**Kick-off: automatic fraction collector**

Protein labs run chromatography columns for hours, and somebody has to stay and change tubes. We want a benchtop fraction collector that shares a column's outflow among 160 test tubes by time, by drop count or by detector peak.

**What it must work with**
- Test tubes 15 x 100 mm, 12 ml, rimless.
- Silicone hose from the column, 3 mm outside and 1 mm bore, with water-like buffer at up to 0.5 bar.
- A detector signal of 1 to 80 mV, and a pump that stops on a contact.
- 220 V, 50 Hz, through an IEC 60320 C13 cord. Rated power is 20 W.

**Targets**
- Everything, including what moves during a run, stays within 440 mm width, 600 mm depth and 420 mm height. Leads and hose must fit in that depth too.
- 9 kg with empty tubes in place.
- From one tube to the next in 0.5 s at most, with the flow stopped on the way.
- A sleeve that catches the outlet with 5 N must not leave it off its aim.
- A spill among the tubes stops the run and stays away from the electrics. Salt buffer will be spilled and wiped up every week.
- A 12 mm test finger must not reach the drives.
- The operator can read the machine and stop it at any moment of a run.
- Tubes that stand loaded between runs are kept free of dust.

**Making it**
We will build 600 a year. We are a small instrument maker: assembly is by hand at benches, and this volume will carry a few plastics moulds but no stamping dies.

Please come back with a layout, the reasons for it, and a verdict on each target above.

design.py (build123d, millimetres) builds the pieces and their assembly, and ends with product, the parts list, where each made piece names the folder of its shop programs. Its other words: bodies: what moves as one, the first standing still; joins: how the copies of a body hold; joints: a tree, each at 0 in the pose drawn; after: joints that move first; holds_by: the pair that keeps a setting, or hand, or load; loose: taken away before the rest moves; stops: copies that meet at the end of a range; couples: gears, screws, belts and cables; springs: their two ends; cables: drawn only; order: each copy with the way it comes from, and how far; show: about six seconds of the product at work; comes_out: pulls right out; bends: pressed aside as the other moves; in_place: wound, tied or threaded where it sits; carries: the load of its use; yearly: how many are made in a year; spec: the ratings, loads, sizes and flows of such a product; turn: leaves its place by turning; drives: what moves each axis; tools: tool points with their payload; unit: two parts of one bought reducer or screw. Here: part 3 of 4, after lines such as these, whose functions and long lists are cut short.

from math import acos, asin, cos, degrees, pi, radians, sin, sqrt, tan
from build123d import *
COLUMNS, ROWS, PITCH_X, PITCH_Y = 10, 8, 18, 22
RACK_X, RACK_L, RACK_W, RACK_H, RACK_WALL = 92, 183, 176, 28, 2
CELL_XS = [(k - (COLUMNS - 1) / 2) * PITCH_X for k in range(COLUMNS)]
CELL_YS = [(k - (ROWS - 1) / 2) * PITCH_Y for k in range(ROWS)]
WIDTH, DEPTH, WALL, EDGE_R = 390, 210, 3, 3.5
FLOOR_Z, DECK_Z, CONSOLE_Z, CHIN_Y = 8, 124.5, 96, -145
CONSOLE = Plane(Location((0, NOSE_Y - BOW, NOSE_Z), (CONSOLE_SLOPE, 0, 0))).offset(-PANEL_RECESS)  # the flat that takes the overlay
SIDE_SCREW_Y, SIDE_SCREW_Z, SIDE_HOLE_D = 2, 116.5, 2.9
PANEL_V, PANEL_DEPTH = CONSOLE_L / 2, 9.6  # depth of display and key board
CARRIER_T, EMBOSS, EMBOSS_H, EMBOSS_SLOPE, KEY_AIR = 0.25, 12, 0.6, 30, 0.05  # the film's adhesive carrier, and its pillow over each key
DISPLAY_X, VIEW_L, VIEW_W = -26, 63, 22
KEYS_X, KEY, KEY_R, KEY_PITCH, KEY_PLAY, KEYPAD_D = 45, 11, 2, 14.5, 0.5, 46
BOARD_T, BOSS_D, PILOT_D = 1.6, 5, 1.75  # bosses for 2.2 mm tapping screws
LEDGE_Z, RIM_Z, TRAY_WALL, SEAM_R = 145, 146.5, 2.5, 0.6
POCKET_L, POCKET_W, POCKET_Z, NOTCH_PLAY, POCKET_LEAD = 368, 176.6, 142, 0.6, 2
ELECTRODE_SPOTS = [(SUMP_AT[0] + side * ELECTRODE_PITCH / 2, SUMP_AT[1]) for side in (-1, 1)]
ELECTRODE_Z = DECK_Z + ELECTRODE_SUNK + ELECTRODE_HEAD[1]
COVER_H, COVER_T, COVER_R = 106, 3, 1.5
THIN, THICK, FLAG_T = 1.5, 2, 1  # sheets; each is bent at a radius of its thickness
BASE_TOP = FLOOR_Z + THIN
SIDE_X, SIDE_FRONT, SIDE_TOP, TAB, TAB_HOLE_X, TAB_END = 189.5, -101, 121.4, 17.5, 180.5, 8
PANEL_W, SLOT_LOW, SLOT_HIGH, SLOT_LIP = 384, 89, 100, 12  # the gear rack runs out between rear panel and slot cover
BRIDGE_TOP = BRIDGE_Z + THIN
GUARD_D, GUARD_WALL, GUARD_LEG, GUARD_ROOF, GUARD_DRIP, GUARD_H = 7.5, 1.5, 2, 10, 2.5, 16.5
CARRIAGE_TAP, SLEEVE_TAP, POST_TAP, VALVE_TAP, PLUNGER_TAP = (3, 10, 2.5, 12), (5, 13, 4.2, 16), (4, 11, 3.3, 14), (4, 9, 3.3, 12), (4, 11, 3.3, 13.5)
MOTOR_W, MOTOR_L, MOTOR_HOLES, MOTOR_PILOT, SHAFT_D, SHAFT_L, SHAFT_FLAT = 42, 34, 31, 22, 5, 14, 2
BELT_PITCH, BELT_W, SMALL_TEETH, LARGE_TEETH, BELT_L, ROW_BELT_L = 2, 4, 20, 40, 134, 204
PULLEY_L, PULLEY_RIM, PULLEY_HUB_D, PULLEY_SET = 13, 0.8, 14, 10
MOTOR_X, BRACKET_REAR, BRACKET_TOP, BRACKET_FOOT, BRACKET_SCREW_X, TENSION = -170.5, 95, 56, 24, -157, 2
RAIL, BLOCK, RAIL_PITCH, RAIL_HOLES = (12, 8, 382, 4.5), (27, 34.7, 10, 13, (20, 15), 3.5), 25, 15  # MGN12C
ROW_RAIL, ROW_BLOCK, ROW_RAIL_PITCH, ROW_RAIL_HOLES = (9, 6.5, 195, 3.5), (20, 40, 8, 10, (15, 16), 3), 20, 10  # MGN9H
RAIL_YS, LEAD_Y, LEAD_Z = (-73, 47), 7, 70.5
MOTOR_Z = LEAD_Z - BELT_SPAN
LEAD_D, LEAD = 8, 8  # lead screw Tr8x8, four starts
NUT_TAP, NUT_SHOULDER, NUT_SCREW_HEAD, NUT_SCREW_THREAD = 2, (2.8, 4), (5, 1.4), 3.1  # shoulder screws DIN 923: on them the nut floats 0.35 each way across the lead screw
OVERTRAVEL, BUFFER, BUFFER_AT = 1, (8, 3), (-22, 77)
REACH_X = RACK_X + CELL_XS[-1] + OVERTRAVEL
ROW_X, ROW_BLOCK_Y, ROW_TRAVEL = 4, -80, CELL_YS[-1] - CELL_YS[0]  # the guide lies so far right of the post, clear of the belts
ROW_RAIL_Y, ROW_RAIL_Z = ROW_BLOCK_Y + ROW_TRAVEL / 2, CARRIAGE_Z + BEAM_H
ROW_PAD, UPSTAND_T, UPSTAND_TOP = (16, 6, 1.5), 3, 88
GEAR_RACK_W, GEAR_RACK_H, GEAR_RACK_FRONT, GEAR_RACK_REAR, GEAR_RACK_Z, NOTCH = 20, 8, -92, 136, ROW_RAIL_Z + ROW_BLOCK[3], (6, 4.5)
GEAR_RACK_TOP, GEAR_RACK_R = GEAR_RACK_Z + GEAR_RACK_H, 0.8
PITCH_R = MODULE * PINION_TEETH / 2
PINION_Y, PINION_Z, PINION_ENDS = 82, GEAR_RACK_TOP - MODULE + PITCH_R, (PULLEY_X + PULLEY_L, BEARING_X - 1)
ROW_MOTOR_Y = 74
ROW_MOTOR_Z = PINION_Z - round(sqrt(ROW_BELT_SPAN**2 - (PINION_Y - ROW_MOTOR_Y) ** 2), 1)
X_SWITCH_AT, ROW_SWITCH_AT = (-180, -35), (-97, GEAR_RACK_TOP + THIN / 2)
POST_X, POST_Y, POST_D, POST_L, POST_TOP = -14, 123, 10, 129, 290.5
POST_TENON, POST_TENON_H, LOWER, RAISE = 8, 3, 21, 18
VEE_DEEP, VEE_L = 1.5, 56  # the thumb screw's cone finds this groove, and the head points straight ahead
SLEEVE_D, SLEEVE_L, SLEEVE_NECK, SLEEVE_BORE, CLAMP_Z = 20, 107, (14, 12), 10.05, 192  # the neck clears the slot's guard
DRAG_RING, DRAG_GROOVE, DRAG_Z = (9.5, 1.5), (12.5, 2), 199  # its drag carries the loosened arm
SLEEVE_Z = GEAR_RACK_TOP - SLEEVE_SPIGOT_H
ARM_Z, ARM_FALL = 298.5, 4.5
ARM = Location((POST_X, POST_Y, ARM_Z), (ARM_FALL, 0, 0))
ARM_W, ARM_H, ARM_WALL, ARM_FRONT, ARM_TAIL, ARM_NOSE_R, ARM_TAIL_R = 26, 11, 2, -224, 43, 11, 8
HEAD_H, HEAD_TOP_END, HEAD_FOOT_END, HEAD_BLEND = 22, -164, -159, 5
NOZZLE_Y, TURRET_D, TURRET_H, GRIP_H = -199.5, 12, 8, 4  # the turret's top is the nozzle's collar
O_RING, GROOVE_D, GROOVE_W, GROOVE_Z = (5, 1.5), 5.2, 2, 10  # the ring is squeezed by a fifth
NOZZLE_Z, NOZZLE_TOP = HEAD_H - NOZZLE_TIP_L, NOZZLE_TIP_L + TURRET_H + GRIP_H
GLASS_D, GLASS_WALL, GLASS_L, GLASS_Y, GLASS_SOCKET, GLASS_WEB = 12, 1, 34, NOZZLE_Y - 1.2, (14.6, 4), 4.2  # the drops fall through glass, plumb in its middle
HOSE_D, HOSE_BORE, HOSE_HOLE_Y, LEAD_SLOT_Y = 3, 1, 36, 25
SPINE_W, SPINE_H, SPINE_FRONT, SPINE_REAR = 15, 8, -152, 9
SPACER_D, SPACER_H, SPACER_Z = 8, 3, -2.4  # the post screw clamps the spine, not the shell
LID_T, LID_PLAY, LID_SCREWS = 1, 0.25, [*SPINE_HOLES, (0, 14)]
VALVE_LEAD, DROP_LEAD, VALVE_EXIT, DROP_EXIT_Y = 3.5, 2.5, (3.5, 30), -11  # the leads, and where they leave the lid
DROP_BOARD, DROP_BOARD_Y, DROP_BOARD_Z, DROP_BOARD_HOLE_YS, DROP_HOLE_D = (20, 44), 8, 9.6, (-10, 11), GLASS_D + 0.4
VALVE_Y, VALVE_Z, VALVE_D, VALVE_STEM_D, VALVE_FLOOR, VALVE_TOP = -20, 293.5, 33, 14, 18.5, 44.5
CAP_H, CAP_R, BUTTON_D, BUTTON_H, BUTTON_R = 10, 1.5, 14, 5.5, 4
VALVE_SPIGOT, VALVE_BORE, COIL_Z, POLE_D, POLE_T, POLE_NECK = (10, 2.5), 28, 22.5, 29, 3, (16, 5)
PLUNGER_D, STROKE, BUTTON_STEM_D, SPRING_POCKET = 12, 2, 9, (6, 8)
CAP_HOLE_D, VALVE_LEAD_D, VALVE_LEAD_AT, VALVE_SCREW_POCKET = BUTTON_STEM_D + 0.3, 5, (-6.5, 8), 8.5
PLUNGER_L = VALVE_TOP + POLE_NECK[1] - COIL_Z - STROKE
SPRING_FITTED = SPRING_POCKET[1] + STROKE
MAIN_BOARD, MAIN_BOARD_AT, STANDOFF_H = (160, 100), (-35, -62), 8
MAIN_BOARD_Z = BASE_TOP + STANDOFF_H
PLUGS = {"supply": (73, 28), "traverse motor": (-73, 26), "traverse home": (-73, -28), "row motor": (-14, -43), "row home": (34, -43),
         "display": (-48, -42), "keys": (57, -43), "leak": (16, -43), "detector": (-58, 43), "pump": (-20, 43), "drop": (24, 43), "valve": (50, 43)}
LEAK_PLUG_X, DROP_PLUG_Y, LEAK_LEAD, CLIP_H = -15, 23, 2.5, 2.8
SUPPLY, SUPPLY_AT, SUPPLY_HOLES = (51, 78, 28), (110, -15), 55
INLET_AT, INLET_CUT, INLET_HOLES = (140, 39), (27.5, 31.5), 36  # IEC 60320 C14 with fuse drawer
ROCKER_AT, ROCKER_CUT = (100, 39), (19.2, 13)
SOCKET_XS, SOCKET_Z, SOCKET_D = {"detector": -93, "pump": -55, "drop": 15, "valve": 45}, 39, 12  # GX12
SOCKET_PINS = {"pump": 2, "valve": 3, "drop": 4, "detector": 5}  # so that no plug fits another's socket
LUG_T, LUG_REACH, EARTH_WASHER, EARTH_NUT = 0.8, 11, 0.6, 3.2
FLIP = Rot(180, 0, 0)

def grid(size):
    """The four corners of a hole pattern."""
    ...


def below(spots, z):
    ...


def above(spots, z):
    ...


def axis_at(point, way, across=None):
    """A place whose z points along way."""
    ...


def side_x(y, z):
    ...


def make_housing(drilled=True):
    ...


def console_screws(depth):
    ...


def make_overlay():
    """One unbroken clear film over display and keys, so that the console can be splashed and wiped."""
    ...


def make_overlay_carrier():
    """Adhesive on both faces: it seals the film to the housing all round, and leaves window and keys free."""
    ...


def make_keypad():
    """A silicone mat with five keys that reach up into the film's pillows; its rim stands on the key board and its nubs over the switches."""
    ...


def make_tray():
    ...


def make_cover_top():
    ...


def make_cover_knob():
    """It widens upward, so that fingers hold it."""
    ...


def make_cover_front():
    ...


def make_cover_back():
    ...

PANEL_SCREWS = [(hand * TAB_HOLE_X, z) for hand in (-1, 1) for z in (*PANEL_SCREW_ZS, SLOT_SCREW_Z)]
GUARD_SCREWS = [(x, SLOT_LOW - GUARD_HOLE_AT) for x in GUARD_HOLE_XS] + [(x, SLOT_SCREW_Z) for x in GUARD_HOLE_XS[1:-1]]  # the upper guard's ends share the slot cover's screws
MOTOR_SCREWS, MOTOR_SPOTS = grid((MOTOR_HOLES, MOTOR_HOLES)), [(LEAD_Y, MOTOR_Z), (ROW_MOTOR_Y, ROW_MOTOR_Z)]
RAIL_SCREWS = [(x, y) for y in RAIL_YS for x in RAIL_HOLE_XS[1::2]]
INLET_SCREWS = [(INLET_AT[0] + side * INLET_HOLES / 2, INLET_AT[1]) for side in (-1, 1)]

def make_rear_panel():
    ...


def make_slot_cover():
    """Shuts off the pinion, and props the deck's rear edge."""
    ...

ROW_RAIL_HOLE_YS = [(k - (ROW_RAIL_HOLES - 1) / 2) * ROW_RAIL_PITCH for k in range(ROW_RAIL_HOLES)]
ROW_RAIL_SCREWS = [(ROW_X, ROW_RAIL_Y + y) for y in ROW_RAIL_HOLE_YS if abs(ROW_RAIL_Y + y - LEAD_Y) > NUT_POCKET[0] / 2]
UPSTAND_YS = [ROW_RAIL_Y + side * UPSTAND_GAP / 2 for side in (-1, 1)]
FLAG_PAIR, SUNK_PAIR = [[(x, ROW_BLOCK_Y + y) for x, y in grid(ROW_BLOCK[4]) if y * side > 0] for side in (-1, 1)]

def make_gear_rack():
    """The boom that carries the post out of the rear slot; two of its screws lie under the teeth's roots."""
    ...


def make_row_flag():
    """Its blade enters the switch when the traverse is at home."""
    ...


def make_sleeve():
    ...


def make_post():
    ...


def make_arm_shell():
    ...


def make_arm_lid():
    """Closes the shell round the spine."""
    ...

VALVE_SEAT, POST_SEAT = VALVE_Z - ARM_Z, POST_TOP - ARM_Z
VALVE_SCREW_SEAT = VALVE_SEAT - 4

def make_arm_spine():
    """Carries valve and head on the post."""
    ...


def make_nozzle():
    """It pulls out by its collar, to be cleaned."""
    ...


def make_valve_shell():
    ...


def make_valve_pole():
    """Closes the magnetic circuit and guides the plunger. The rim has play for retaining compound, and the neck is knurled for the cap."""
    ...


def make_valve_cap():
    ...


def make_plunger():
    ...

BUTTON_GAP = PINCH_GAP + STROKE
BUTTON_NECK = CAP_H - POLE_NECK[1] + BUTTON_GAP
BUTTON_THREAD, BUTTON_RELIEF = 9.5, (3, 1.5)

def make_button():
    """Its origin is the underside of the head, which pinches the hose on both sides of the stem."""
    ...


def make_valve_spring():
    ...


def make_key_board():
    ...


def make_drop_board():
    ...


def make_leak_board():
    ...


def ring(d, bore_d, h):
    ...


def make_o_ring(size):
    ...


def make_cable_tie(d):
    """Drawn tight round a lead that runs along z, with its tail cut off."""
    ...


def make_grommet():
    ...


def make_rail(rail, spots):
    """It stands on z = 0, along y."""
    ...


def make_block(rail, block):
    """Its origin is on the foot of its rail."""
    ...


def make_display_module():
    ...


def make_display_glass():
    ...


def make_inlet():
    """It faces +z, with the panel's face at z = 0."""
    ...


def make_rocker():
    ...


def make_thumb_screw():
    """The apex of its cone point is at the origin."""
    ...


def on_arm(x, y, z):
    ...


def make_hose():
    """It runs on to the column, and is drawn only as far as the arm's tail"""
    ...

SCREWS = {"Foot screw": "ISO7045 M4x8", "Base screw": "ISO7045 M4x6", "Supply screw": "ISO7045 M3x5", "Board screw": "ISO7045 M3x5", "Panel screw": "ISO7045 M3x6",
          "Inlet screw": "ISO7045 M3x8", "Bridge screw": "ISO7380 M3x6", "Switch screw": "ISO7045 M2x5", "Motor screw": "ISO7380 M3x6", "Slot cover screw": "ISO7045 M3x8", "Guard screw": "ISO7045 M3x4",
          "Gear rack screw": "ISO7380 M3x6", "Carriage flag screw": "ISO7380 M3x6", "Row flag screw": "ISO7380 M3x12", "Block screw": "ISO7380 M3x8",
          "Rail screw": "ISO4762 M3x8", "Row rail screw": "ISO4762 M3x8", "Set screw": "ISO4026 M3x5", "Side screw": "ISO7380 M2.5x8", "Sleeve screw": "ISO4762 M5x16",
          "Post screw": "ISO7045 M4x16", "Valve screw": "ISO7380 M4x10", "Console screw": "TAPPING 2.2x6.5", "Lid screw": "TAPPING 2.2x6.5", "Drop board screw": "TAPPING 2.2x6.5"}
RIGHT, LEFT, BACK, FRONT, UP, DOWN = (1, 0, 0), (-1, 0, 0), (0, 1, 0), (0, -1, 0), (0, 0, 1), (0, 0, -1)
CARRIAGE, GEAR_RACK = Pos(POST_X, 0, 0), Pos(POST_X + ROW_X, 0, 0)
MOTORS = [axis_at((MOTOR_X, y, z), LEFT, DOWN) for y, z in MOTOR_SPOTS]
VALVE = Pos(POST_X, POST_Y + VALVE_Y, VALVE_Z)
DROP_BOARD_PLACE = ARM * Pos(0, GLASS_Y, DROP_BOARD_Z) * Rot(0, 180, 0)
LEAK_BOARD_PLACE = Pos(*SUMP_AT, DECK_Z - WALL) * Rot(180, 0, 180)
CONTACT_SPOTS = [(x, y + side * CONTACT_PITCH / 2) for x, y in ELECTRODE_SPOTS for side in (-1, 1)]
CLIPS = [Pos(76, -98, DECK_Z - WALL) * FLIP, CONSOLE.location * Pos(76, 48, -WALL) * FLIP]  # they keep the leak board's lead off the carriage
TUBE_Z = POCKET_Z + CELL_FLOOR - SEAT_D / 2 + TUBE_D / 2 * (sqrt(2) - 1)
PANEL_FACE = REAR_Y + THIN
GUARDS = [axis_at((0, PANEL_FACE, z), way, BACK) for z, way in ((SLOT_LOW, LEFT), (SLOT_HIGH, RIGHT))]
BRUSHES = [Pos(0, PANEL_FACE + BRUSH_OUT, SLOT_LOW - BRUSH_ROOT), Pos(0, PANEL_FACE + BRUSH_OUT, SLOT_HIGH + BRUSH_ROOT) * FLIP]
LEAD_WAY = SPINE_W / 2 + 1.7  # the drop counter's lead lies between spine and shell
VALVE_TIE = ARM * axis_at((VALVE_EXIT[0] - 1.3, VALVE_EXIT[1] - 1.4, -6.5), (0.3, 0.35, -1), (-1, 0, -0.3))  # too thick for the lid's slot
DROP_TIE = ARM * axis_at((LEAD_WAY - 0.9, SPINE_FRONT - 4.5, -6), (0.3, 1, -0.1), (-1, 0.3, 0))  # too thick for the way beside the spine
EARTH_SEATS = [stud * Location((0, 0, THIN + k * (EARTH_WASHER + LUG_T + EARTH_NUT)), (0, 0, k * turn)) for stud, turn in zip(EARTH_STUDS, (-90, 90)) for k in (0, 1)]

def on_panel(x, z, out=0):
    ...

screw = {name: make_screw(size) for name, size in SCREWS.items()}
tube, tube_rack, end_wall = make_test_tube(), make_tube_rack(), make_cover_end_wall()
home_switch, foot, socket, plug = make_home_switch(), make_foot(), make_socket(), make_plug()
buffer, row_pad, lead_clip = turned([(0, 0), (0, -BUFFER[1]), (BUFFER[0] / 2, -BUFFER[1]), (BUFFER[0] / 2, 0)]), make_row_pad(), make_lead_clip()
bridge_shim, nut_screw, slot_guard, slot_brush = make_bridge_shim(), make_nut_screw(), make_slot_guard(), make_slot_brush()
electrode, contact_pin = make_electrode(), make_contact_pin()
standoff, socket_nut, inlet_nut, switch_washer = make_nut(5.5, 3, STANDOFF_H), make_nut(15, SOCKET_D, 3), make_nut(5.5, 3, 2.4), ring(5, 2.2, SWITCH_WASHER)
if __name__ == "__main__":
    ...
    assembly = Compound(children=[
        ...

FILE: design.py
        GEAR_RACK * Pos(0, ROW_RAIL_Y, ROW_RAIL_Z) * make_rail(ROW_RAIL, ROW_RAIL_HOLE_YS),  # Row rail-1
        GEAR_RACK * Pos(0, ROW_BLOCK_Y, ROW_RAIL_Z) * make_block(ROW_RAIL, ROW_BLOCK),  # Row block-1
        *[CARRIAGE * place * screw["Row rail screw"] for place in above(ROW_RAIL_SCREWS, ROW_RAIL_Z + ROW_RAIL[1] - ROW_RAIL[3])],  # Row rail screw
        *[GEAR_RACK * axis_at((0, y, UPSTAND_TOP - ROW_PAD[1] / 2), way, RIGHT) * row_pad for y, way in zip(UPSTAND_YS, (BACK, FRONT))],  # Row buffer
        GEAR_RACK * make_gear_rack(),  # Gear rack-1
        *[GEAR_RACK * place * screw["Gear rack screw"] for place in above(SUNK_PAIR, GEAR_RACK_TOP - NOTCH[1])],  # Gear rack screw
        GEAR_RACK * Pos(0, 0, GEAR_RACK_TOP) * make_row_flag(),  # Row flag-1
        *[GEAR_RACK * place * screw["Row flag screw"] for place in above(FLAG_PAIR, GEAR_RACK_TOP + THIN)],  # Row flag screw
        Location() * make_rear_panel(),  # Rear panel-1
        Location() * make_slot_cover(),  # Slot cover-1
        *[on_panel(x, z) * screw["Panel screw"] for x, z in PANEL_SCREWS if z < SLOT_LOW],  # Panel screw
        *[place * slot_guard for place in GUARDS],  # Slot guard
        *[place * slot_brush for place in BRUSHES],  # Slot brush
        *[on_panel(x, z, GUARD_LEG) * screw["Guard screw"] for x, z in GUARD_SCREWS],  # Guard screw
        *[on_panel(x, z, GUARD_LEG) * screw["Slot cover screw"] for x, z in PANEL_SCREWS if z > SLOT_HIGH],  # Slot cover screw
        on_panel(*INLET_AT) * make_inlet(),  # Mains inlet-1
        *[on_panel(x, z, 3) * screw["Inlet screw"] for x, z in INLET_SCREWS],  # Inlet screw
        *[on_panel(x, z, -THIN) * FLIP * inlet_nut for x, z in INLET_SCREWS],  # Inlet nut
        on_panel(*ROCKER_AT) * make_rocker(),  # Mains switch-1
        on_panel(SOCKET_XS["detector"], SOCKET_Z) * socket,  # Detector socket-1
        on_panel(SOCKET_XS["pump"], SOCKET_Z) * socket,  # Pump socket-1
        on_panel(SOCKET_XS["drop"], SOCKET_Z) * socket,  # Drop socket-1
        on_panel(SOCKET_XS["valve"], SOCKET_Z) * socket,  # Valve socket-1
        *[on_panel(x, SOCKET_Z, -THIN - 3) * socket_nut for x in SOCKET_XS.values()],  # Socket nut
        on_panel(SOCKET_XS["drop"], SOCKET_Z) * plug,  # Drop plug-1
        on_panel(SOCKET_XS["valve"], SOCKET_Z) * plug,  # Valve plug-1
        Location() * make_housing(),  # Housing-1
        *[axis_at((hand * side_x(SIDE_SCREW_Y, SIDE_SCREW_Z - 1), SIDE_SCREW_Y, SIDE_SCREW_Z), (hand, 0, 0)) * screw["Side screw"] for hand in (-1, 1)],  # Side screw
        CONSOLE.location * make_overlay_carrier(),  # Overlay carrier-1
        CONSOLE.location * Pos(0, 0, CARRIER_T) * make_overlay(),  # Overlay-1
        CONSOLE.location * Pos(DISPLAY_X, PANEL_V, -PANEL_DEPTH) * make_display_module(),  # Display module-1
        CONSOLE.location * Pos(DISPLAY_X, PANEL_V, -PANEL_DEPTH) * make_display_glass(),  # Display glass-1
        CONSOLE.location * Pos(KEYS_X, PANEL_V, -WALL) * make_keypad(),  # Keypad-1
        CONSOLE.location * Pos(KEYS_X, PANEL_V, -PANEL_DEPTH - BOARD_T) * make_key_board(),  # Key board-1
        *[place * FLIP * screw["Console screw"] for place in console_screws(PANEL_DEPTH + BOARD_T)],  # Console screw
        LEAK_BOARD_PLACE * make_leak_board(),  # Leak board-1
        *[place * contact_pin for place in above(CONTACT_SPOTS, DECK_Z - WALL)],  # Contact pin
        *[place * lead_clip for place in CLIPS],  # Lead clip
        Location() * make_tray(),  # Tray-1
        *[place * electrode for place in above(ELECTRODE_SPOTS, ELECTRODE_Z)],  # Electrode
        Location((-RACK_X, 0, POCKET_Z), (0, 0, 180)) * tube_rack,  # Tube rack-1
        Location((RACK_X, 0, POCKET_Z)) * tube_rack,  # Tube rack-2
        *[Pos(hand * RACK_X + x, y, TUBE_Z) * tube for hand in (-1, 1) for x in CELL_XS for y in CELL_YS],  # Test tube
        Pos(0, 0, LEDGE_Z + COVER_H - COVER_T) * make_cover_top(),  # Cover top-1
        Pos(0, 0, LEDGE_Z + COVER_H) * make_cover_knob(),  # Cover knob-1
        Pos(0, 0, LEDGE_Z) * make_cover_front(),  # Cover front-1
        axis_at((0, DEPTH / 2 - COVER_T, LEDGE_Z), BACK, LEFT) * make_cover_back(),  # Cover back-1
        *[axis_at((side * (WIDTH / 2 - COVER_T), 0, LEDGE_Z), (side, 0, 0), (0, side, 0)) * end_wall for side in (-1, 1)],  # Cover end wall
        Pos(POST_X, POST_Y, SLEEVE_Z) * make_sleeve(),  # Sleeve-1
        Pos(POST_X, POST_Y, GEAR_RACK_Z) * FLIP * screw["Sleeve screw"],  # Sleeve screw-1
        Pos(POST_X, POST_Y, DRAG_Z) * make_o_ring(DRAG_RING),  # Sleeve ring-1
        axis_at((POST_X, POST_Y + POST_D / 2 - VEE_DEEP, CLAMP_Z), BACK) * make_thumb_screw(),  # Thumb screw-1
        Pos(POST_X, POST_Y, POST_TOP - POST_L) * make_post(),  # Post-1
        ARM * make_arm_spine(),  # Arm spine-1
        ARM * make_arm_shell(),  # Arm shell-1
        Pos(POST_X, POST_Y, ARM_Z + SPACER_Z) * ring(SPACER_D, 4.3, SPACER_H),  # Post spacer-1
        Pos(POST_X, POST_Y, ARM_Z + SPACER_Z + SPACER_H) * screw["Post screw"],  # Post screw-1
        ARM * make_arm_lid(),  # Arm lid-1
        *[ARM * place * screw["Lid screw"] for place in below(LID_SCREWS, -ARM_H)],  # Lid screw
        VALVE_TIE * make_cable_tie(VALVE_LEAD),  # Valve lead tie-1
        DROP_TIE * make_cable_tie(DROP_LEAD),  # Drop lead tie-1
        ARM * Pos(0, NOZZLE_Y, NOZZLE_Z) * make_nozzle(),  # Nozzle-1
        ARM * Pos(0, NOZZLE_Y, NOZZLE_Z + GROOVE_Z) * make_o_ring(O_RING),  # Nozzle ring-1
        ARM * Pos(0, GLASS_Y, HEAD_H - ARM_WALL - GLASS_L) * ring(GLASS_D, GLASS_D - 2 * GLASS_WALL, GLASS_L),  # Drop tube-1
        DROP_BOARD_PLACE * make_drop_board(),  # Drop board-1
        *[DROP_BOARD_PLACE * Pos(0, y, BOARD_T) * screw["Drop board screw"] for y in DROP_BOARD_HOLE_YS],  # Drop board screw
        VALVE * make_valve_shell(),  # Valve shell-1
        VALVE * Pos(*VALVE_LEAD_AT, VALVE_FLOOR) * make_grommet(),  # Grommet-1
        VALVE * Pos(0, 0, VALVE_SCREW_SEAT - VALVE_SEAT) * FLIP * screw["Valve screw"],  # Valve screw-1
        VALVE * Pos(0, 0, COIL_Z) * ring(VALVE_BORE - 0.3, PLUNGER_D + 0.1, VALVE_TOP - POLE_T - COIL_Z),  # Valve coil-1
        VALVE * Pos(0, 0, COIL_Z) * make_valve_spring(),  # Valve spring-1
        VALVE * Pos(0, 0, COIL_Z + STROKE) * make_plunger(),  # Plunger-1
        VALVE * Pos(0, 0, VALVE_TOP - POLE_T) * make_valve_pole(),  # Valve pole-1
        VALVE * Pos(0, 0, VALVE_TOP) * make_valve_cap(),  # Valve cap-1

        VALVE * Pos(0, 0, VALVE_TOP + CAP_H + BUTTON_GAP) * make_button(),  # Pinch button-1
        Location() * make_hose(),  # Hose-1
    ])


# ---------------------------------------------------------------- product

def copies(name, last, first=1):
    return [f"{name}-{k}" for k in range(first, last + 1)]


def made(name, material, finish, **more):
    return {name: {"folder": name.lower().replace(" ", "_"), "material": material, "finish": finish, **more}}


def bought(name, finish, material, grams, **more):
    return {"bought": name, "finish": finish, "material": material, "grams": grams, **more}


def thread(d, pitch, start, end, male=False):
    return {"male": male, "d": d, "pitch": pitch, "from": list(start), "to": list(end)}


def block_threads(block):
    top, pattern, deep = block[3:]
    return [thread(3, 0.5, (x, y, top), (x, y, top - deep)) for x, y in grid(pattern)]


def put(names, way, travel=30, **more):
    return {"put": [names] if isinstance(names, str) else names, "from": list(way), "travel": travel, **more}


def earth_steps(stud, way):
    """A stud takes two wires."""
    return [put(f"Earth {name}-{k}", way) for k in (2 * stud - 1, 2 * stud) for name in ("washer", "lug", "nut")]


def side_steps(k, inward):
    """A side plate takes its clinch nuts, its two bearings and its buffer."""
    return [put(SIDES[k], UP), put(copies("Clinch nut", 7 + 3 * k, 5 + 3 * k), UP), put(copies("Panel nut", 3 + 3 * k, 1 + 3 * k), FRONT), put(copies("Bridge nut", 2 + 2 * k, 1 + 2 * k), DOWN),
            put(f"Side nut-{k + 1}", inward), *[put([f"Bearing outer ring-{n}", f"Bearing inner ring-{n}"], inward) for n in (2 * k + 1, 2 * k + 2)], put(f"Traverse buffer-{k + 1}", inward)]


def cable(d, finish, *points):
    """Points are (place, direction), on the frame unless a body is named first."""
    return {"d": d, "finish": finish, "through": [[p[0] if len(p) == 3 else "frame", list(p[-2]), list(p[-1])] for p in points]}


def plug_at(name, high=BOARD_T):
    return (MAIN_BOARD_AT[0] + PLUGS[name][0], MAIN_BOARD_AT[1] + PLUGS[name][1], MAIN_BOARD_Z + high)


def on_console(x, v, depth):
    return (CONSOLE.location * Pos(x, v, -depth)).position


def fill(column, row, seconds):
    x = (RACK_X if column >= COLUMNS else -RACK_X) + CELL_XS[column % COLUMNS]
    return [{"move": {"traverse": x - POST_X, "row": row * PITCH_Y}, "seconds": seconds}, {"move": {"valve": 0}, "seconds": 0.1}, {"move": {"valve": STROKE}, "seconds": 0.1}]


def clipped(place, way):
    """A cable's point and direction in a clip."""
    return ((place * Pos(0, 0, CLIP_H)).position, place.y_axis.direction * way)


def along(place):
    """A cable's point and direction on the arm."""
    return ("arm", place.position, place.z_axis.direction)


def terminal(k):
    """The supply's terminals: live, neutral, earth, minus, plus."""
    return (SUPPLY_AT[0] + 16 - 8 * k, SUPPLY_AT[1] + SUPPLY[1] / 2 + 7, BASE_TOP + 16)


ALLOY = "aluminium 5754-H111"  # soft enough to fold at a radius of its thickness
STEEL, WHITE, GREY, CREAM = "galvanised steel DX51D", "#e6e5e7 plastic", "#c4c3cf plastic", "#e3dfbf plastic"
STEPPER, LEAD_SET = "stepper motor NEMA 17, 42 x 34, shaft 5 x 14, 1.8 deg, 0.25 N m, 24 V drive 0.6 A", "lead screw Tr8x8 with flange nut and turned ends"
BALL_BEARING, GUIDE, DISPLAY = "flanged ball bearing F695ZZ 5x13x4", "linear guide MGN12C, rail 382", "graphic LCD module 122 x 32, yellow-green, 5 V"
ROW_GUIDE, SMALL_PULLEY, LARGE_PULLEY = "linear guide MGN9H, rail 195", *[f"toothed pulley GT2, {teeth} teeth, bore 5, 13 long" for teeth in (SMALL_TEETH, LARGE_TEETH)]
STAINLESS = {"material": "stainless steel 316", "finish": "stainless steel"}  # the machine screws are A4-80
SPLASHED = ("Side screw", "Slot cover screw", "Guard screw", "Sleeve screw", "Post screw", "Valve screw", "Lid screw", "Drop board screw")
SIDES = ["Left side plate-1", "Right side plate-1"]
CLINCHED = {
    "Base plate-1": [*copies("Clinch nut", 4), "Earth stud-2"],
    SIDES[0]: [*copies("Clinch nut", 7, 5), *copies("Panel nut", 3), *copies("Bridge nut", 2), "Side nut-1"],
    SIDES[1]: [*copies("Clinch nut", 10, 8), *copies("Panel nut", 6, 4), *copies("Bridge nut", 4, 3), "Side nut-2"],
    "Motor bracket-1": copies("Clinch nut", 12, 11), "Bridge-1": copies("Rail nut", len(RAIL_SCREWS)), "Rear panel-1": ["Earth stud-1"],
}
UNDER_BLOCKS = [f"Rail screw-{k}" for k, (x, _) in enumerate(RAIL_SCREWS, 1) if abs(x - POST_X) < BLOCK[1]]
ROW_RAIL_BOLTS = copies("Row rail screw", len(ROW_RAIL_SCREWS))
TUBES = copies("Test tube", 2 * COLUMNS * ROWS)
COVER = ["Cover top-1", "Cover front-1", "Cover back-1", *copies("Cover end wall", 2)]
ARM_UP, ARM_BACK = (on_arm(0, 0, 1) - on_arm(0, 0, 0)), (on_arm(0, 1, 0) - on_arm(0, 0, 0))
INSIDE = -CONSOLE.z_dir
VALVE_AXIS = [POST_X, POST_Y + VALVE_Y]
PULLEY_THREAD = [thread(3, 0.5, (PULLEY_HUB_D / 2, 0, PULLEY_SET), (SHAFT_D / 2, 0, PULLEY_SET))]
NUT_THREAD, PLUG_THREAD = thread(SOCKET_D, 1, (0, 0, 0), (0, 0, -8), True), thread(SOCKET_D, 1, (0, 0, 2), (0, 0, 7), True)
PLUGGED = ("drop", "valve")
INLET_TABS_Y, ROCKER_TABS_Y, SOCKET_PINS_Y = PANEL_FACE - 25, PANEL_FACE - 18, PANEL_FACE - 13
PLUG_END_Y = PANEL_FACE + 30
MAINS, EARTH = ((1, "brown plastic"), (-1, "blue plastic")), "#8fb52a plastic"
EARTH_LUGS = [(place * Pos(0, LUG_REACH, EARTH_WASHER + 4)).position for place in EARTH_SEATS]
MOTOR_SOCKET = Pos(0, MOTOR_W / 2 + 5, 5 - MOTOR_L)
COVER_LIFT, RUN_DROP, UNCLAMP = 235, 20, 720

product = {
    "name": "Automatic fraction collector",
    "yearly": 600,
    "pieces": {
        **made("Housing", "ABS V0", WHITE), **made("Tray", "ABS", WHITE), **made("Tube rack", "PP", "#2f86f5 plastic"),
        **made("Cover top", "acrylic", "clear"), **made("Cover front", "acrylic", "clear"), **made("Cover back", "acrylic", "clear"),
        **made("Cover end wall", "acrylic", "clear"), **made("Cover knob", "acrylic", "clear"),
        **made("Overlay", "PC", "clear"), **made("Overlay carrier", "PET", "#d7dade plastic"), **made("Keypad", "silicone", "#d6cf1e plastic"),
        **made("Base plate", ALLOY, "aluminium"), **made("Left side plate", ALLOY, "aluminium"), **made("Right side plate", ALLOY, "aluminium"),
        **made("Bridge", STEEL, "zinc steel"), **made("Rear panel", ALLOY, "aluminium"), **made("Motor bracket", STEEL, "zinc steel"),
        **made("Slot cover", ALLOY, "aluminium"), **made("Home flag", STEEL, "zinc steel"), **made("Row flag", STEEL, "zinc steel"),
        **made("Slot guard", "aluminium 6063-T6", "aluminium"), **made("Carriage", "aluminium 6061-T6", "aluminium"),
        **made("Pinion", "aluminium 6061-T6", "aluminium"), **made("Gear rack", "stainless steel 303", "stainless steel"),
        **made("Sleeve", "aluminium 6061-T6", "aluminium"), **made("Post", "stainless steel 303", "stainless steel"),
        **made("Arm shell", "ABS", GREY), **made("Arm lid", "ABS", GREY), **made("Arm spine", "aluminium 6061-T6", "aluminium"),
        **made("Nozzle", "stainless steel 316", "stainless steel"),
        **made("Valve shell", "free-cutting steel 11SMnPb30", "chrome"), **made("Valve pole", "free-cutting steel 11SMnPb30", "nickel"),
        **made("Plunger", "free-cutting steel 11SMnPb30", "nickel", threads=[thread(4, 0.7, (0, 0, PLUNGER_L), (0, 0, PLUNGER_L - PLUNGER_TAP[1]))]),
        **made("Valve cap", "acetal (POM)", CREAM),
        **made("Pinch button", "acetal (POM)", CREAM, threads=[thread(4, 0.7, (0, 0, -BUTTON_NECK - BUTTON_RELIEF[1]), (0, 0, -BUTTON_NECK - BUTTON_THREAD), True)]),
        **made("Valve spring", "stainless steel 304", "stainless steel"),
        **made("Main board", "FR4", "green"), **made("Key board", "FR4", "green"), **made("Drop board", "FR4", "green"), **made("Leak board", "FR4", "green"),
        **{name: {"bought": size, **(STAINLESS if name in SPLASHED else {})} for name, size in SCREWS.items()},
        "Clinch nut": {"bought": "CLINCH M4"}, "Side nut": {"bought": "CLINCH M2.5"}, **{name: {"bought": "CLINCH M3"} for name in ("Panel nut", "Bridge nut", "Rail nut")},
        "Inlet nut": {"bought": "ISO4032 M3"}, "Switch washer": {"bought": "ISO7089 M2"}, "Earth stud": {"bought": "STUD M4x12"}, "Earth nut": {"bought": "ISO4032 M4"},
        "Earth lug": bought("crimp ring terminal M4", "tin", "copper", 1), "Earth washer": bought("toothed lock washer DIN 6797 A4.3", "zinc steel", "spring steel", 0.2),
        "Standoff": bought("hexagon spacer M3 x 8, tapped through", "brass", "brass", 1.3, threads=[thread(3, 0.5, (0, 0, 0), (0, 0, STANDOFF_H))]),
        "Post spacer": bought("spacer 4.3 x 8 x 3", "stainless steel", "stainless steel 303", 0.9),
        "Nozzle ring": {"bought": "ORING 5x1.5", "material": "rubber EPDM"},
        "Sleeve ring": {"bought": "ORING 9.5x1.5", "material": "rubber EPDM"},
        "Drop tube": bought("borosilicate glass tube 12 x 1, cut to 34, ends fire-polished", "clear", "glass", 2.6),
        "Nut screw": bought("slotted pan head screw with shoulder DIN 923 M2 x 4", "stainless steel", "stainless steel 303", 0.5,
                            threads=[thread(NUT_TAP, 0.4, (0, 0, 0), (0, 0, -NUT_SCREW_THREAD), True)]),
        "Bridge shim": bought("pack of slotted shims 16 x 12 x 0.1, slot 3.4", "stainless steel", "stainless steel 304", 0.6),
        "Bridge seal": bought("self-adhesive closed-cell EPDM sponge strip 8 x 2, cut to 378", "black rubber", "foam", 0.9),
        "Slot brush": bought("strip brush, back 3 x 4, nylon bristles 0.1 x 10, cut to 384", "black plastic", "PA6", 14, flexible=True),
        "Electrode": bought("solid flat-head rivet DIN 7338 A 4 x 5, left unset", "stainless steel", "stainless steel 316", 0.9),
        "Contact pin": bought("spring contact pin, surface-mounted, gold-plated, 3.8 free, 0.4 N at 3.1", "gold", "brass", 0.05),
        "Lead clip": bought("self-adhesive cable clip 10 x 10", "white plastic", "PA6", 0.2),
        "Grommet": bought("rubber grommet for a 3.5 lead in a 5 hole", "black rubber", "rubber", 0.1),
        **{name: bought("cable tie 2.5, as a pull stop", "white plastic", "PA6", 0.1) for name in ("Valve lead tie", "Drop lead tie")},
        "Foot": bought("rubber foot 20 x 8 with steel washer", "black rubber", "rubber", 3),
        "Test tube": bought("test tube 15 x 100, 12 ml", "clear", "glass", 8.5),
        "Stepper motor": bought(STEPPER, "black paint", "steel", 170, threads=[thread(3, 0.5, (x, y, 0), (x, y, -5)) for x, y in MOTOR_SCREWS]),
        "Stepper rotor": bought(STEPPER, "steel", "steel", 60),
        "Lead screw": bought(LEAD_SET, "stainless steel", "stainless steel 304", 115), "Lead nut": bought(LEAD_SET, "brass", "brass", 6),
        "Bearing outer ring": bought(BALL_BEARING, "steel", "steel", 2), "Bearing inner ring": bought(BALL_BEARING, "steel", "steel", 1),
        "Traverse buffer": {"bought": "FOOT 8x3"}, "Row buffer": bought("self-adhesive rubber pad 16 x 6 x 1.5", "black rubber", "rubber NBR", 0.2),
        "Shim": bought("shim ring 5 x 7 x 0.5", "steel", "steel", 0.1),
        **{name: bought(SMALL_PULLEY, "aluminium", "aluminium", 4, threads=PULLEY_THREAD) for name in ("Screw pulley", "Row motor pulley")},
        **{name: bought(LARGE_PULLEY, "aluminium", "aluminium", 11, threads=PULLEY_THREAD) for name in ("Motor pulley", "Pinion pulley")},
        "Belt": bought(f"toothed belt {BELT_L}-2GT-4", "black rubber", "rubber", 0.8), "Row belt": bought(f"toothed belt {ROW_BELT_L}-2GT-4", "black rubber", "rubber", 1.2),
        "Guide rail": bought(GUIDE, "steel", "stainless steel 420", 248), "Guide block": bought(GUIDE, "steel", "stainless steel 420", 34, threads=block_threads(BLOCK)),
        "Row rail": bought(ROW_GUIDE, "steel", "stainless steel 420", 74), "Row block": bought(ROW_GUIDE, "steel", "stainless steel 420", 26, threads=block_threads(ROW_BLOCK)),
        "Home switch": bought("slotted optical switch 5 V with lead, 5 mm slot", "black plastic", "PC", 2),
        "Power supply": bought("enclosed power supply 230 V to 24 V 25 W with covered terminals", "aluminium", "aluminium", 200,
                               threads=[thread(3, 0.5, (0, side * SUPPLY_HOLES / 2, 0), (0, side * SUPPLY_HOLES / 2, 4)) for side in (-1, 1)]),
        "Mains inlet": bought("IEC C14 inlet 250 V with fuse 5 x 20, T0.5 A", "black plastic", "PA6-GF30 V0", 14),
        "Mains switch": bought("snap-in rocker switch, two-pole, 250 V 6 A", "black plastic", "PA6 V0", 5),
        # Pump and detector bring their own plugs; the thread that these go on is left off their sockets
        **{f"{name.title()} socket": bought(f"panel socket GX12, keyed, {pins} pins, 3 A", "nickel", "zinc", 5, threads=[NUT_THREAD, PLUG_THREAD] if name in PLUGGED else [NUT_THREAD])
           for name, pins in SOCKET_PINS.items()},
        "Socket nut": bought("panel nut M12 x 1", "nickel", "brass", 2, threads=[thread(SOCKET_D, 1, (0, 0, 0), (0, 0, 3))]),
        **{f"{name.title()} plug": bought(f"cable plug GX12, keyed, {SOCKET_PINS[name]} pins, with cord grip", "nickel", "zinc", 9, threads=[thread(SOCKET_D, 1, (0, 0, 2), (0, 0, 7.5))])
           for name in PLUGGED},
        "Display module": bought(DISPLAY, "black paint", "FR4", 30), "Display glass": bought(DISPLAY, "#7fae45 plastic", "glass", 8),
        "Thumb screw": bought("knurled thumb screw DIN 464 M4x10, cone point", "stainless steel", "stainless steel 303", 7, threads=[thread(4, 0.7, (0, 0, 2), (0, 0, 10.4), True)]),
        "Valve coil": bought("solenoid coil 24 V 8 W on its bobbin, with lead", "copper", "copper", 48),
        "Hose": bought("silicone hose 3 x 1", "white plastic", "silicone", 2.5, tube=HOSE_D),
    },
    "bodies": {
        "frame": ["Base plate-1"],
        "carriage": ["Carriage-1", *copies("Guide block", 2), *copies("Block screw", 8), "Lead nut-1", *copies("Nut screw", 2), "Home flag-1", *copies("Carriage flag screw", 2),
                     "Row rail-1", *ROW_RAIL_BOLTS, *copies("Row buffer", 2)],
        "lead screw": ["Lead screw-1", "Screw pulley-1", "Set screw-1", "Shim-1", "Bearing inner ring-1", "Bearing inner ring-3"],
        "traverse rotor": ["Stepper rotor-1", "Motor pulley-1", "Set screw-2"],
        "boom": ["Gear rack-1", "Row block-1", *copies("Gear rack screw", 2), "Row flag-1", *copies("Row flag screw", 2), "Sleeve-1", "Sleeve screw-1", "Sleeve ring-1"],
        "pinion": ["Pinion-1", "Pinion pulley-1", "Set screw-3", "Shim-2", "Bearing inner ring-2", "Bearing inner ring-4"],
        "row rotor": ["Stepper rotor-2", "Row motor pulley-1", "Set screw-4"],
        "cover": [*COVER, "Cover knob-1"],
        "thumb screw": ["Thumb screw-1"],
        "arm": ["Post-1", "Arm spine-1", "Arm shell-1", "Post spacer-1", "Post screw-1", "Arm lid-1", *copies("Lid screw", 3), "Valve lead tie-1", "Drop lead tie-1",
                "Nozzle-1", "Nozzle ring-1", "Drop tube-1", "Drop board-1", *copies("Drop board screw", 2),
                "Valve shell-1", "Grommet-1", "Valve screw-1", "Valve coil-1", "Valve spring-1", "Valve pole-1", "Valve cap-1", "Hose-1"],
        "plunger": ["Plunger-1", "Pinch button-1"],
    },
    "joins": [
        *[[name, sheet, "press"] for sheet, names in CLINCHED.items() for name in names],
        *[[name, "Housing-1", "glue"] for name in ("Leak board-1", "Overlay carrier-1", *copies("Lead clip", 2))],  # adhesive film, which also seals the contacts' wells
        ["Overlay-1", "Overlay carrier-1", "glue"], ["Bridge seal-1", "Bridge-1", "glue"],  # self-adhesive
        *[[name, "Leak board-1", "solder"] for name in copies("Contact pin", 4)], *[[name, "Tray-1", "glue"] for name in copies("Electrode", 2)],  # epoxy
        *[[f"Slot brush-{k}", f"Slot guard-{k}", "crimp"] for k in (1, 2)],  # the groove is pinched at both ends
        *[[f"Traverse buffer-{k + 1}", side, "glue"] for k, side in enumerate(SIDES)], *[[name, "Carriage-1", "glue"] for name in copies("Row buffer", 2)],  # self-adhesive
        ["Mains switch-1", "Rear panel-1", "snap"],
        *[[f"Bearing outer ring-{k + 1}", SIDES[k // 2], "press"] for k in range(4)],
        *[[f"Bearing inner ring-{k + 1}", ("Lead screw-1", "Pinion-1")[k % 2], "press"] for k in range(4)],  # a push fit by hand, so that a side plate comes off
        ["Valve pole-1", "Valve shell-1", "glue"], ["Post-1", "Arm spine-1", "glue"],  # retaining compound; at the post it takes up the tenon's play
        ["Drop tube-1", "Arm shell-1", "glue"],  # silicone sealant
        ["Sleeve ring-1", "Sleeve-1", "press"],
        ["Tray-1", "Housing-1", "rests"], *[[name, "Tray-1", "rests"] for name in copies("Tube rack", 2)],
        *[[name, f"Tube rack-{k // (COLUMNS * ROWS) + 1}", "rests"] for k, name in enumerate(TUBES)],
        *[[name, "Cover top-1", "glue"] for name in (*COVER[1:], "Cover knob-1")], *[[a, b, "glue"] for a in COVER[1:3] for b in COVER[3:]],  # solvent cement, on annealed edges
        ["Nozzle ring-1", "Nozzle-1", "press"], ["Nozzle ring-1", "Arm shell-1", "press"], ["Hose-1", "Nozzle-1", "press"],
        ["Valve cap-1", "Valve pole-1", "press"], ["Grommet-1", "Valve shell-1", "press"],
    ],
    "joints": [
        {"name": "traverse", "type": "slide", "on": "frame", "moves": "carriage", "at": [POST_X, LEAD_Y, LEAD_Z], "axis": RIGHT, "range": [-REACH_X - POST_X, REACH_X - POST_X]},
        {"name": "lead screw", "type": "hinge", "on": "frame", "moves": "lead screw", "at": [0, LEAD_Y, LEAD_Z], "axis": RIGHT},
        {"name": "traverse rotor", "type": "hinge", "on": "frame", "moves": "traverse rotor", "at": [MOTOR_X, LEAD_Y, MOTOR_Z], "axis": RIGHT},
        {"name": "row", "type": "slide", "on": "carriage", "moves": "boom", "at": [POST_X + ROW_X, ROW_BLOCK_Y, GEAR_RACK_Z], "axis": BACK, "range": [-OVERTRAVEL, ROW_TRAVEL + OVERTRAVEL]},
        {"name": "pinion", "type": "hinge", "on": "frame", "moves": "pinion", "at": [0, PINION_Y, PINION_Z], "axis": RIGHT},
        {"name": "row rotor", "type": "hinge", "on": "frame", "moves": "row rotor", "at": [MOTOR_X, ROW_MOTOR_Y, ROW_MOTOR_Z], "axis": RIGHT},
        {"name": "clamp", "type": "screw", "on": "boom", "moves": "thumb screw", "at": [POST_X, POST_Y, CLAMP_Z], "axis": BACK, "pitch": 0.7, "range": [0, 3240], "comes_out": True},
        # Once the cone is out of its groove the post turns all round; it is the leads that end the swing, at about a right angle each way
        {"name": "height", "type": "turn-slide", "on": "boom", "moves": "arm", "at": [POST_X, POST_Y, CLAMP_Z], "axis": UP, "range": {"slide": [-LOWER, RAISE], "turn": [-90, 90]},
         "after": {"clamp": UNCLAMP}, "comes_out": True, "holds_by": ["Thumb screw-1", "Post-1"]},
        {"name": "valve", "type": "slide", "on": "arm", "moves": "plunger", "at": [*VALVE_AXIS, VALVE_Z + VALVE_TOP], "axis": DOWN, "range": [0, STROKE]},
        # The cover is lifted off and set aside by hand
        {"name": "cover", "type": "slide", "on": "frame", "moves": "cover", "at": [0, 0, LEDGE_Z], "axis": UP, "range": [0, COVER_LIFT], "loose": True, "after": {"clamp": UNCLAMP, "height.turn": 90}},
    ],
    "stops": [
        {"joint": "traverse", "at": -REACH_X - POST_X, "between": ["Carriage-1", "Traverse buffer-1"]},
        {"joint": "traverse", "at": REACH_X - POST_X, "between": ["Carriage-1", "Traverse buffer-2"]},
        {"joint": "row", "at": -OVERTRAVEL, "between": ["Row block-1", "Row buffer-1"]},
        {"joint": "row", "at": ROW_TRAVEL + OVERTRAVEL, "between": ["Row block-1", "Row buffer-2"]},
        {"joint": "height.slide", "at": -LOWER, "between": ["Post-1", "Sleeve-1"]},
        {"joint": "valve", "at": 0, "between": ["Plunger-1", "Valve cap-1"]},
        {"joint": "valve", "at": STROKE, "between": ["Plunger-1", "Valve shell-1"]},
    ],
    "couples": [
        {"follows": "lead screw", "drive": "traverse", "ratio": -360 / LEAD, "between": ["Lead screw-1", "Lead nut-1"], "unit": True},
        {"follows": "traverse rotor", "drive": "lead screw", "between": ["Motor pulley-1", "Screw pulley-1"], "belt": "Belt-1"},
        {"follows": "pinion", "drive": "row", "ratio": degrees(1 / PITCH_R), "between": ["Pinion-1", "Gear rack-1"]},
        {"follows": "row rotor", "drive": "pinion", "between": ["Row motor pulley-1", "Pinion pulley-1"], "belt": "Row belt-1"},
    ],
    "bends": [["Hose-1", "Pinch button-1"], *[[name, "Gear rack-1"] for name in copies("Slot brush", 2)]],
    "springs": [{"copy": "Valve spring-1", "from": ["arm", [*VALVE_AXIS, VALVE_Z + COIL_Z]], "to": ["plunger", [*VALVE_AXIS, VALVE_Z + COIL_Z + SPRING_FITTED]]}],
    # A motor holds 0.25 N m. It gives 0.12 at the traverse's 450 rpm, through 16 mm a turn at 55 %, and 0.15 at the row's 212 rpm, through 2 to 1 and a radius of 9 at 85 %.
    # The valve pulls with 4.5 N across its open gap, with 11 N where it meets the hose, and with over 30 N once the hose is shut; the plunger then seats, and 1 W holds it.
    "drives": [
        {"joint": "traverse", "by": ["Stepper motor-1", "Stepper rotor-1"], "rated": 26, "peak": 54, "speed": 120, "brake": False},
        {"joint": "row", "by": ["Stepper motor-2", "Stepper rotor-2"], "rated": 28, "peak": 47, "speed": 100, "brake": False},
        {"joint": "valve", "by": ["Valve coil-1", "Plunger-1"], "rated": 4.5, "peak": 30, "speed": 60, "brake": False},
    ],
    "tools": [{"on": "Nozzle-1", "at": list(on_arm(0, NOZZLE_Y, NOZZLE_Z)), "payload_kg": 0.001}],
    "carries": [{"on": copies("Tube rack", 2), "newtons": 19}],
    # Rails: 220 V from the inlet through its T0.5 A fuse and the two-pole mains switch, which cuts every drive, to the supply;
    # earth from the inlet to the rear panel's stud, on to the base's stud, and from there to the supply;
    # 24 V 1.1 A from the supply to the main board; 5 V 0.3 A from the board's converter for logic, display and sensors.
    # Traverse and row motor: 0.6 A a phase from drivers A1 and A2, four cores each. Valve coil: 24 V 0.33 A from Q1 to pull in, chopped to 1 W to hold, by the yellow lead.
    # Drop counter: 5 V and its signal to comparator U5, by the black lead. Home switches and leak board: 5 V inputs, a three-core lead each.
    # Leak electrodes: two spring contacts each from the leak board, whose comparator has a fixed threshold; it alarms on a wet sump, a lifted tray or an open contact.
    # Display: 20-way ribbon. Keys: seven cores; the centre key stops a run. Pump: contact of relay K1. Detector: amplifier U4.
    # The housing's three leads lie in loops under the console, long enough to plug them with the housing held above the chassis; the earth link's loop lets the rear panel lie flat.
    "cables": [
        *[cable(2.2, colour, ((INLET_AT[0] + 7 * side, INLET_TABS_Y, INLET_AT[1] + 3.5), FRONT), ((INLET_AT[0] - 20 + 6 * side, INLET_TABS_Y - 15 - 5 * side, INLET_AT[1]), LEFT),
                ((ROCKER_AT[0] - 5 * side, ROCKER_TABS_Y, ROCKER_AT[1] - 3.5), BACK)) for side, colour in MAINS],
        *[cable(2.2, colour, ((ROCKER_AT[0] - 5 * side, ROCKER_TABS_Y, ROCKER_AT[1] + 3.5), FRONT), ((110 - 2 * side, 52 - 4 * side, 47), (0.5, -1, 0)), (terminal((1 - side) // 2), DOWN))
          for side, colour in MAINS],
        cable(2.2, EARTH, ((INLET_AT[0], INLET_TABS_Y, INLET_AT[1] + 11), FRONT), ((105, 64, 53), LEFT), (EARTH_LUGS[0], BACK)),
        cable(2.2, EARTH, (EARTH_LUGS[1], FRONT), ((72, 60, 24), (-0.3, -1, -0.3)), ((88, 46, 15), RIGHT), ((135, 60, 16), (1, 0.3, 0.3)), ((152, 60, 30), (1, -0.3, 0.3)), (EARTH_LUGS[2], DOWN)),
        cable(2.2, EARTH, (terminal(2), UP), ((130, 36, 44), RIGHT), (EARTH_LUGS[3], DOWN)),
        *[cable(1.8, colour, (terminal(k), UP), ((68, 8 - dy, 46 + dy), (-0.6, -1, 0)), (Vector(plug_at("supply")) + (0, -dy, 0), DOWN)) for k, dy, colour in ((3, -2, "black plastic"), (4, 2, "red plastic"))],
        cable(3.5, "black plastic", ((MOTORS[0] * MOTOR_SOCKET).position, FRONT), ((-126, -38, 42), (1, 0, 0.2)), (plug_at("traverse motor"), DOWN)),
        cable(3.5, "black plastic", ((MOTORS[1] * MOTOR_SOCKET).position, FRONT), ((-126, 36, 38), (1, -0.3, 0.2)), ((-84, -30, 48), (0.5, -1, 0)), ((-56, -86, 47), (0.4, -1, 0)), (plug_at("row motor"), DOWN)),
        cable(2.5, "grey plastic", ((*X_SWITCH_AT, BRIDGE_TOP), DOWN), ((-165, -50, 44), (1, -0.8, 0)), ((-124, -82, 42), (1, -0.6, 0)), (plug_at("traverse home"), DOWN)),
        cable(2, "grey plastic", ((1.5 - SIDE_X, ROW_SWITCH_AT[0] - 3, ROW_SWITCH_AT[1] - 5), (0.1, -0.3, -1)), ((-186, -103, 75), DOWN), ((-160, -100, 50), RIGHT), ((-30, -100, 47), RIGHT), (plug_at("row home"), DOWN)),
        cable(1, "grey plastic", (on_console(DISPLAY_X, PANEL_V + 17, PANEL_DEPTH + BOARD_T + 9), INSIDE), ((-50, -122, 52), LEFT), ((-150, -128, 50), LEFT), ((-164, -120, 36), DOWN),
              ((-150, -112, 24), RIGHT), ((-98, -110, 42), RIGHT), (plug_at("display"), DOWN)),
        cable(3, "grey plastic", (on_console(KEYS_X, PANEL_V, PANEL_DEPTH + BOARD_T), INSIDE), ((68, -128, 52), RIGHT), ((150, -126, 50), RIGHT), ((166, -116, 38), DOWN),
              ((150, -106, 28), LEFT), ((42, -105, 42), LEFT), (plug_at("keys"), DOWN)),
        cable(LEAK_LEAD, "grey plastic", ((LEAK_BOARD_PLACE * Pos(LEAK_PLUG_X, 0, BOARD_T)).position, DOWN), ((34, -62, 110), (1, -0.3, 0)), ((74, -82, 117), (0.3, -1, 0.2)), clipped(CLIPS[0], 1),
              ((76, -108.8, 109), DOWN), ((76, -109.3, 96), (0, -0.2, -1)), clipped(CLIPS[1], 1), ((86, -140, 62), (0.6, 0, -1)), ((140, -134, 30), (1, 0, -0.3)), ((152, -122, 22), BACK),
              ((136, -114, 20), LEFT), ((0, -116, 40), LEFT), (plug_at("leak"), DOWN)),
        *[cable(3, "grey plastic", ((x, SOCKET_PINS_Y, SOCKET_Z), FRONT), (Vector(plug_at(name)) + (0, 24, 24), FRONT), (plug_at(name), DOWN)) for name, x in SOCKET_XS.items()],
        cable(VALVE_LEAD, "#e2c52c plastic", ("arm", (VALVE * Pos(*VALVE_LEAD_AT, COIL_Z)).position, DOWN), ("arm", (VALVE * Pos(*VALVE_LEAD_AT, VALVE_FLOOR - 2)).position, DOWN),
              ("arm", (POST_X - 6.8, POST_Y + 2, ARM_Z + 5), (0, 1, 0.1)),
              ("arm", on_arm(-2.5, LEAD_SLOT_Y - 8, 4.5), (0.3, 1, -0.2)), along(VALVE_TIE), ("arm", on_arm(*VALVE_EXIT, -ARM_H), (0.2, 0.3, -1)),
              ("arm", (POST_X + 10, POST_Y + 40, 236), (0.12, 0.1, -1)), ((10, 176, 70), (0.1, 0.1, -1)), ((24, 240, 5), BACK), ((52, 280, 4), RIGHT), ((72, 230, 5), FRONT), ((SOCKET_XS["valve"], PLUG_END_Y, SOCKET_Z), FRONT)),
        cable(DROP_LEAD, "black plastic", ("arm", (DROP_BOARD_PLACE * Pos(0, DROP_PLUG_Y, BOARD_T + 2)).position, ARM_BACK), along(ARM * axis_at((3.5, -166, -2), (0.5, 1, -0.9))), along(DROP_TIE),
              ("arm", on_arm(LEAD_WAY, SPINE_FRONT + 3, -6), ARM_BACK), ("arm", on_arm(LEAD_WAY, DROP_EXIT_Y - 14, -5.7), ARM_BACK),
              ("arm", on_arm(LEAD_WAY, DROP_EXIT_Y, -ARM_H + LID_T / 2), ARM_BACK - ARM_UP * 0.8), ("arm", (POST_X + 10, POST_Y + 23, 240), (0.05, 0.35, -1)),
              ((-6, 168, 70), (0, 0.1, -1)), ((-10, 235, 4), BACK), ((-36, 275, 3), LEFT), ((-44, 220, 4), (0.4, -1, 0)), ((SOCKET_XS["drop"], PLUG_END_Y, SOCKET_Z), FRONT)),
    ],
    # The harness is plugged and both earth studs are wired while the chassis is open from above, before the bridge goes in.
    # The bridge's shims are made up before the guards go on. Last of all the sleeve screw is slackened, the nozzle aimed at the first tube, and the screw tightened to 5.5 N m.
    # The housing lifts off after its two side screws. The main board then comes out at the front, on its standoffs; for a new belt the left side plate is drawn off the journals.
    "order": [
        put("Base plate-1", UP), put(copies("Clinch nut", 4), UP), put("Earth stud-2", DOWN), put(copies("Foot", 4), DOWN), put(copies("Foot screw", 4), DOWN),
        put(copies("Standoff", 6), UP), put(copies("Board screw", 12, 7), DOWN), put("Power supply-1", UP), put(copies("Supply screw", 2), DOWN),
        put("Main board-1", UP), put(copies("Board screw", 6), UP),
        {"group": "right side", "steps": side_steps(1, LEFT)},
        put("@right side", UP), put(copies("Base screw", 6, 4), DOWN),
        {"group": "motors", "steps": [put("Motor bracket-1", UP), put(CLINCHED["Motor bracket-1"], UP), *[put([f"Stepper motor-{k}", f"Stepper rotor-{k}"], RIGHT) for k in (1, 2)],
                                      put(copies("Motor screw", 8), LEFT), put(["Motor pulley-1", "Row motor pulley-1"], LEFT), put(["Set screw-2", "Set screw-4"], UP)]},
        put("@motors", UP), put(copies("Base screw", 8, 7), DOWN),
        {"group": "rear panel", "steps": [put("Rear panel-1", UP), put("Earth stud-1", BACK),
                                          put(["Mains inlet-1", "Mains switch-1", *[f"{name.title()} socket-1" for name in SOCKET_XS]], BACK), put(copies("Inlet screw", 2), BACK),
                                          put(copies("Inlet nut", 2) + copies("Socket nut", 4), FRONT)]},
        put("@rear panel", BACK, 60), put(copies("Panel screw", 4, 3), BACK), *earth_steps(1, FRONT), *earth_steps(2, UP),
        {"group": "carriage", "steps": [
            put("Carriage-1", UP), put(["Lead screw-1", "Lead nut-1"], LEFT, 220), put(copies("Nut screw", 2), LEFT), put("Home flag-1", DOWN), put(copies("Carriage flag screw", 2), DOWN),
            put("Screw pulley-1", LEFT), put("Set screw-1", UP), put("Shim-1", LEFT), put("Row buffer-1", BACK), put("Row buffer-2", FRONT)]},
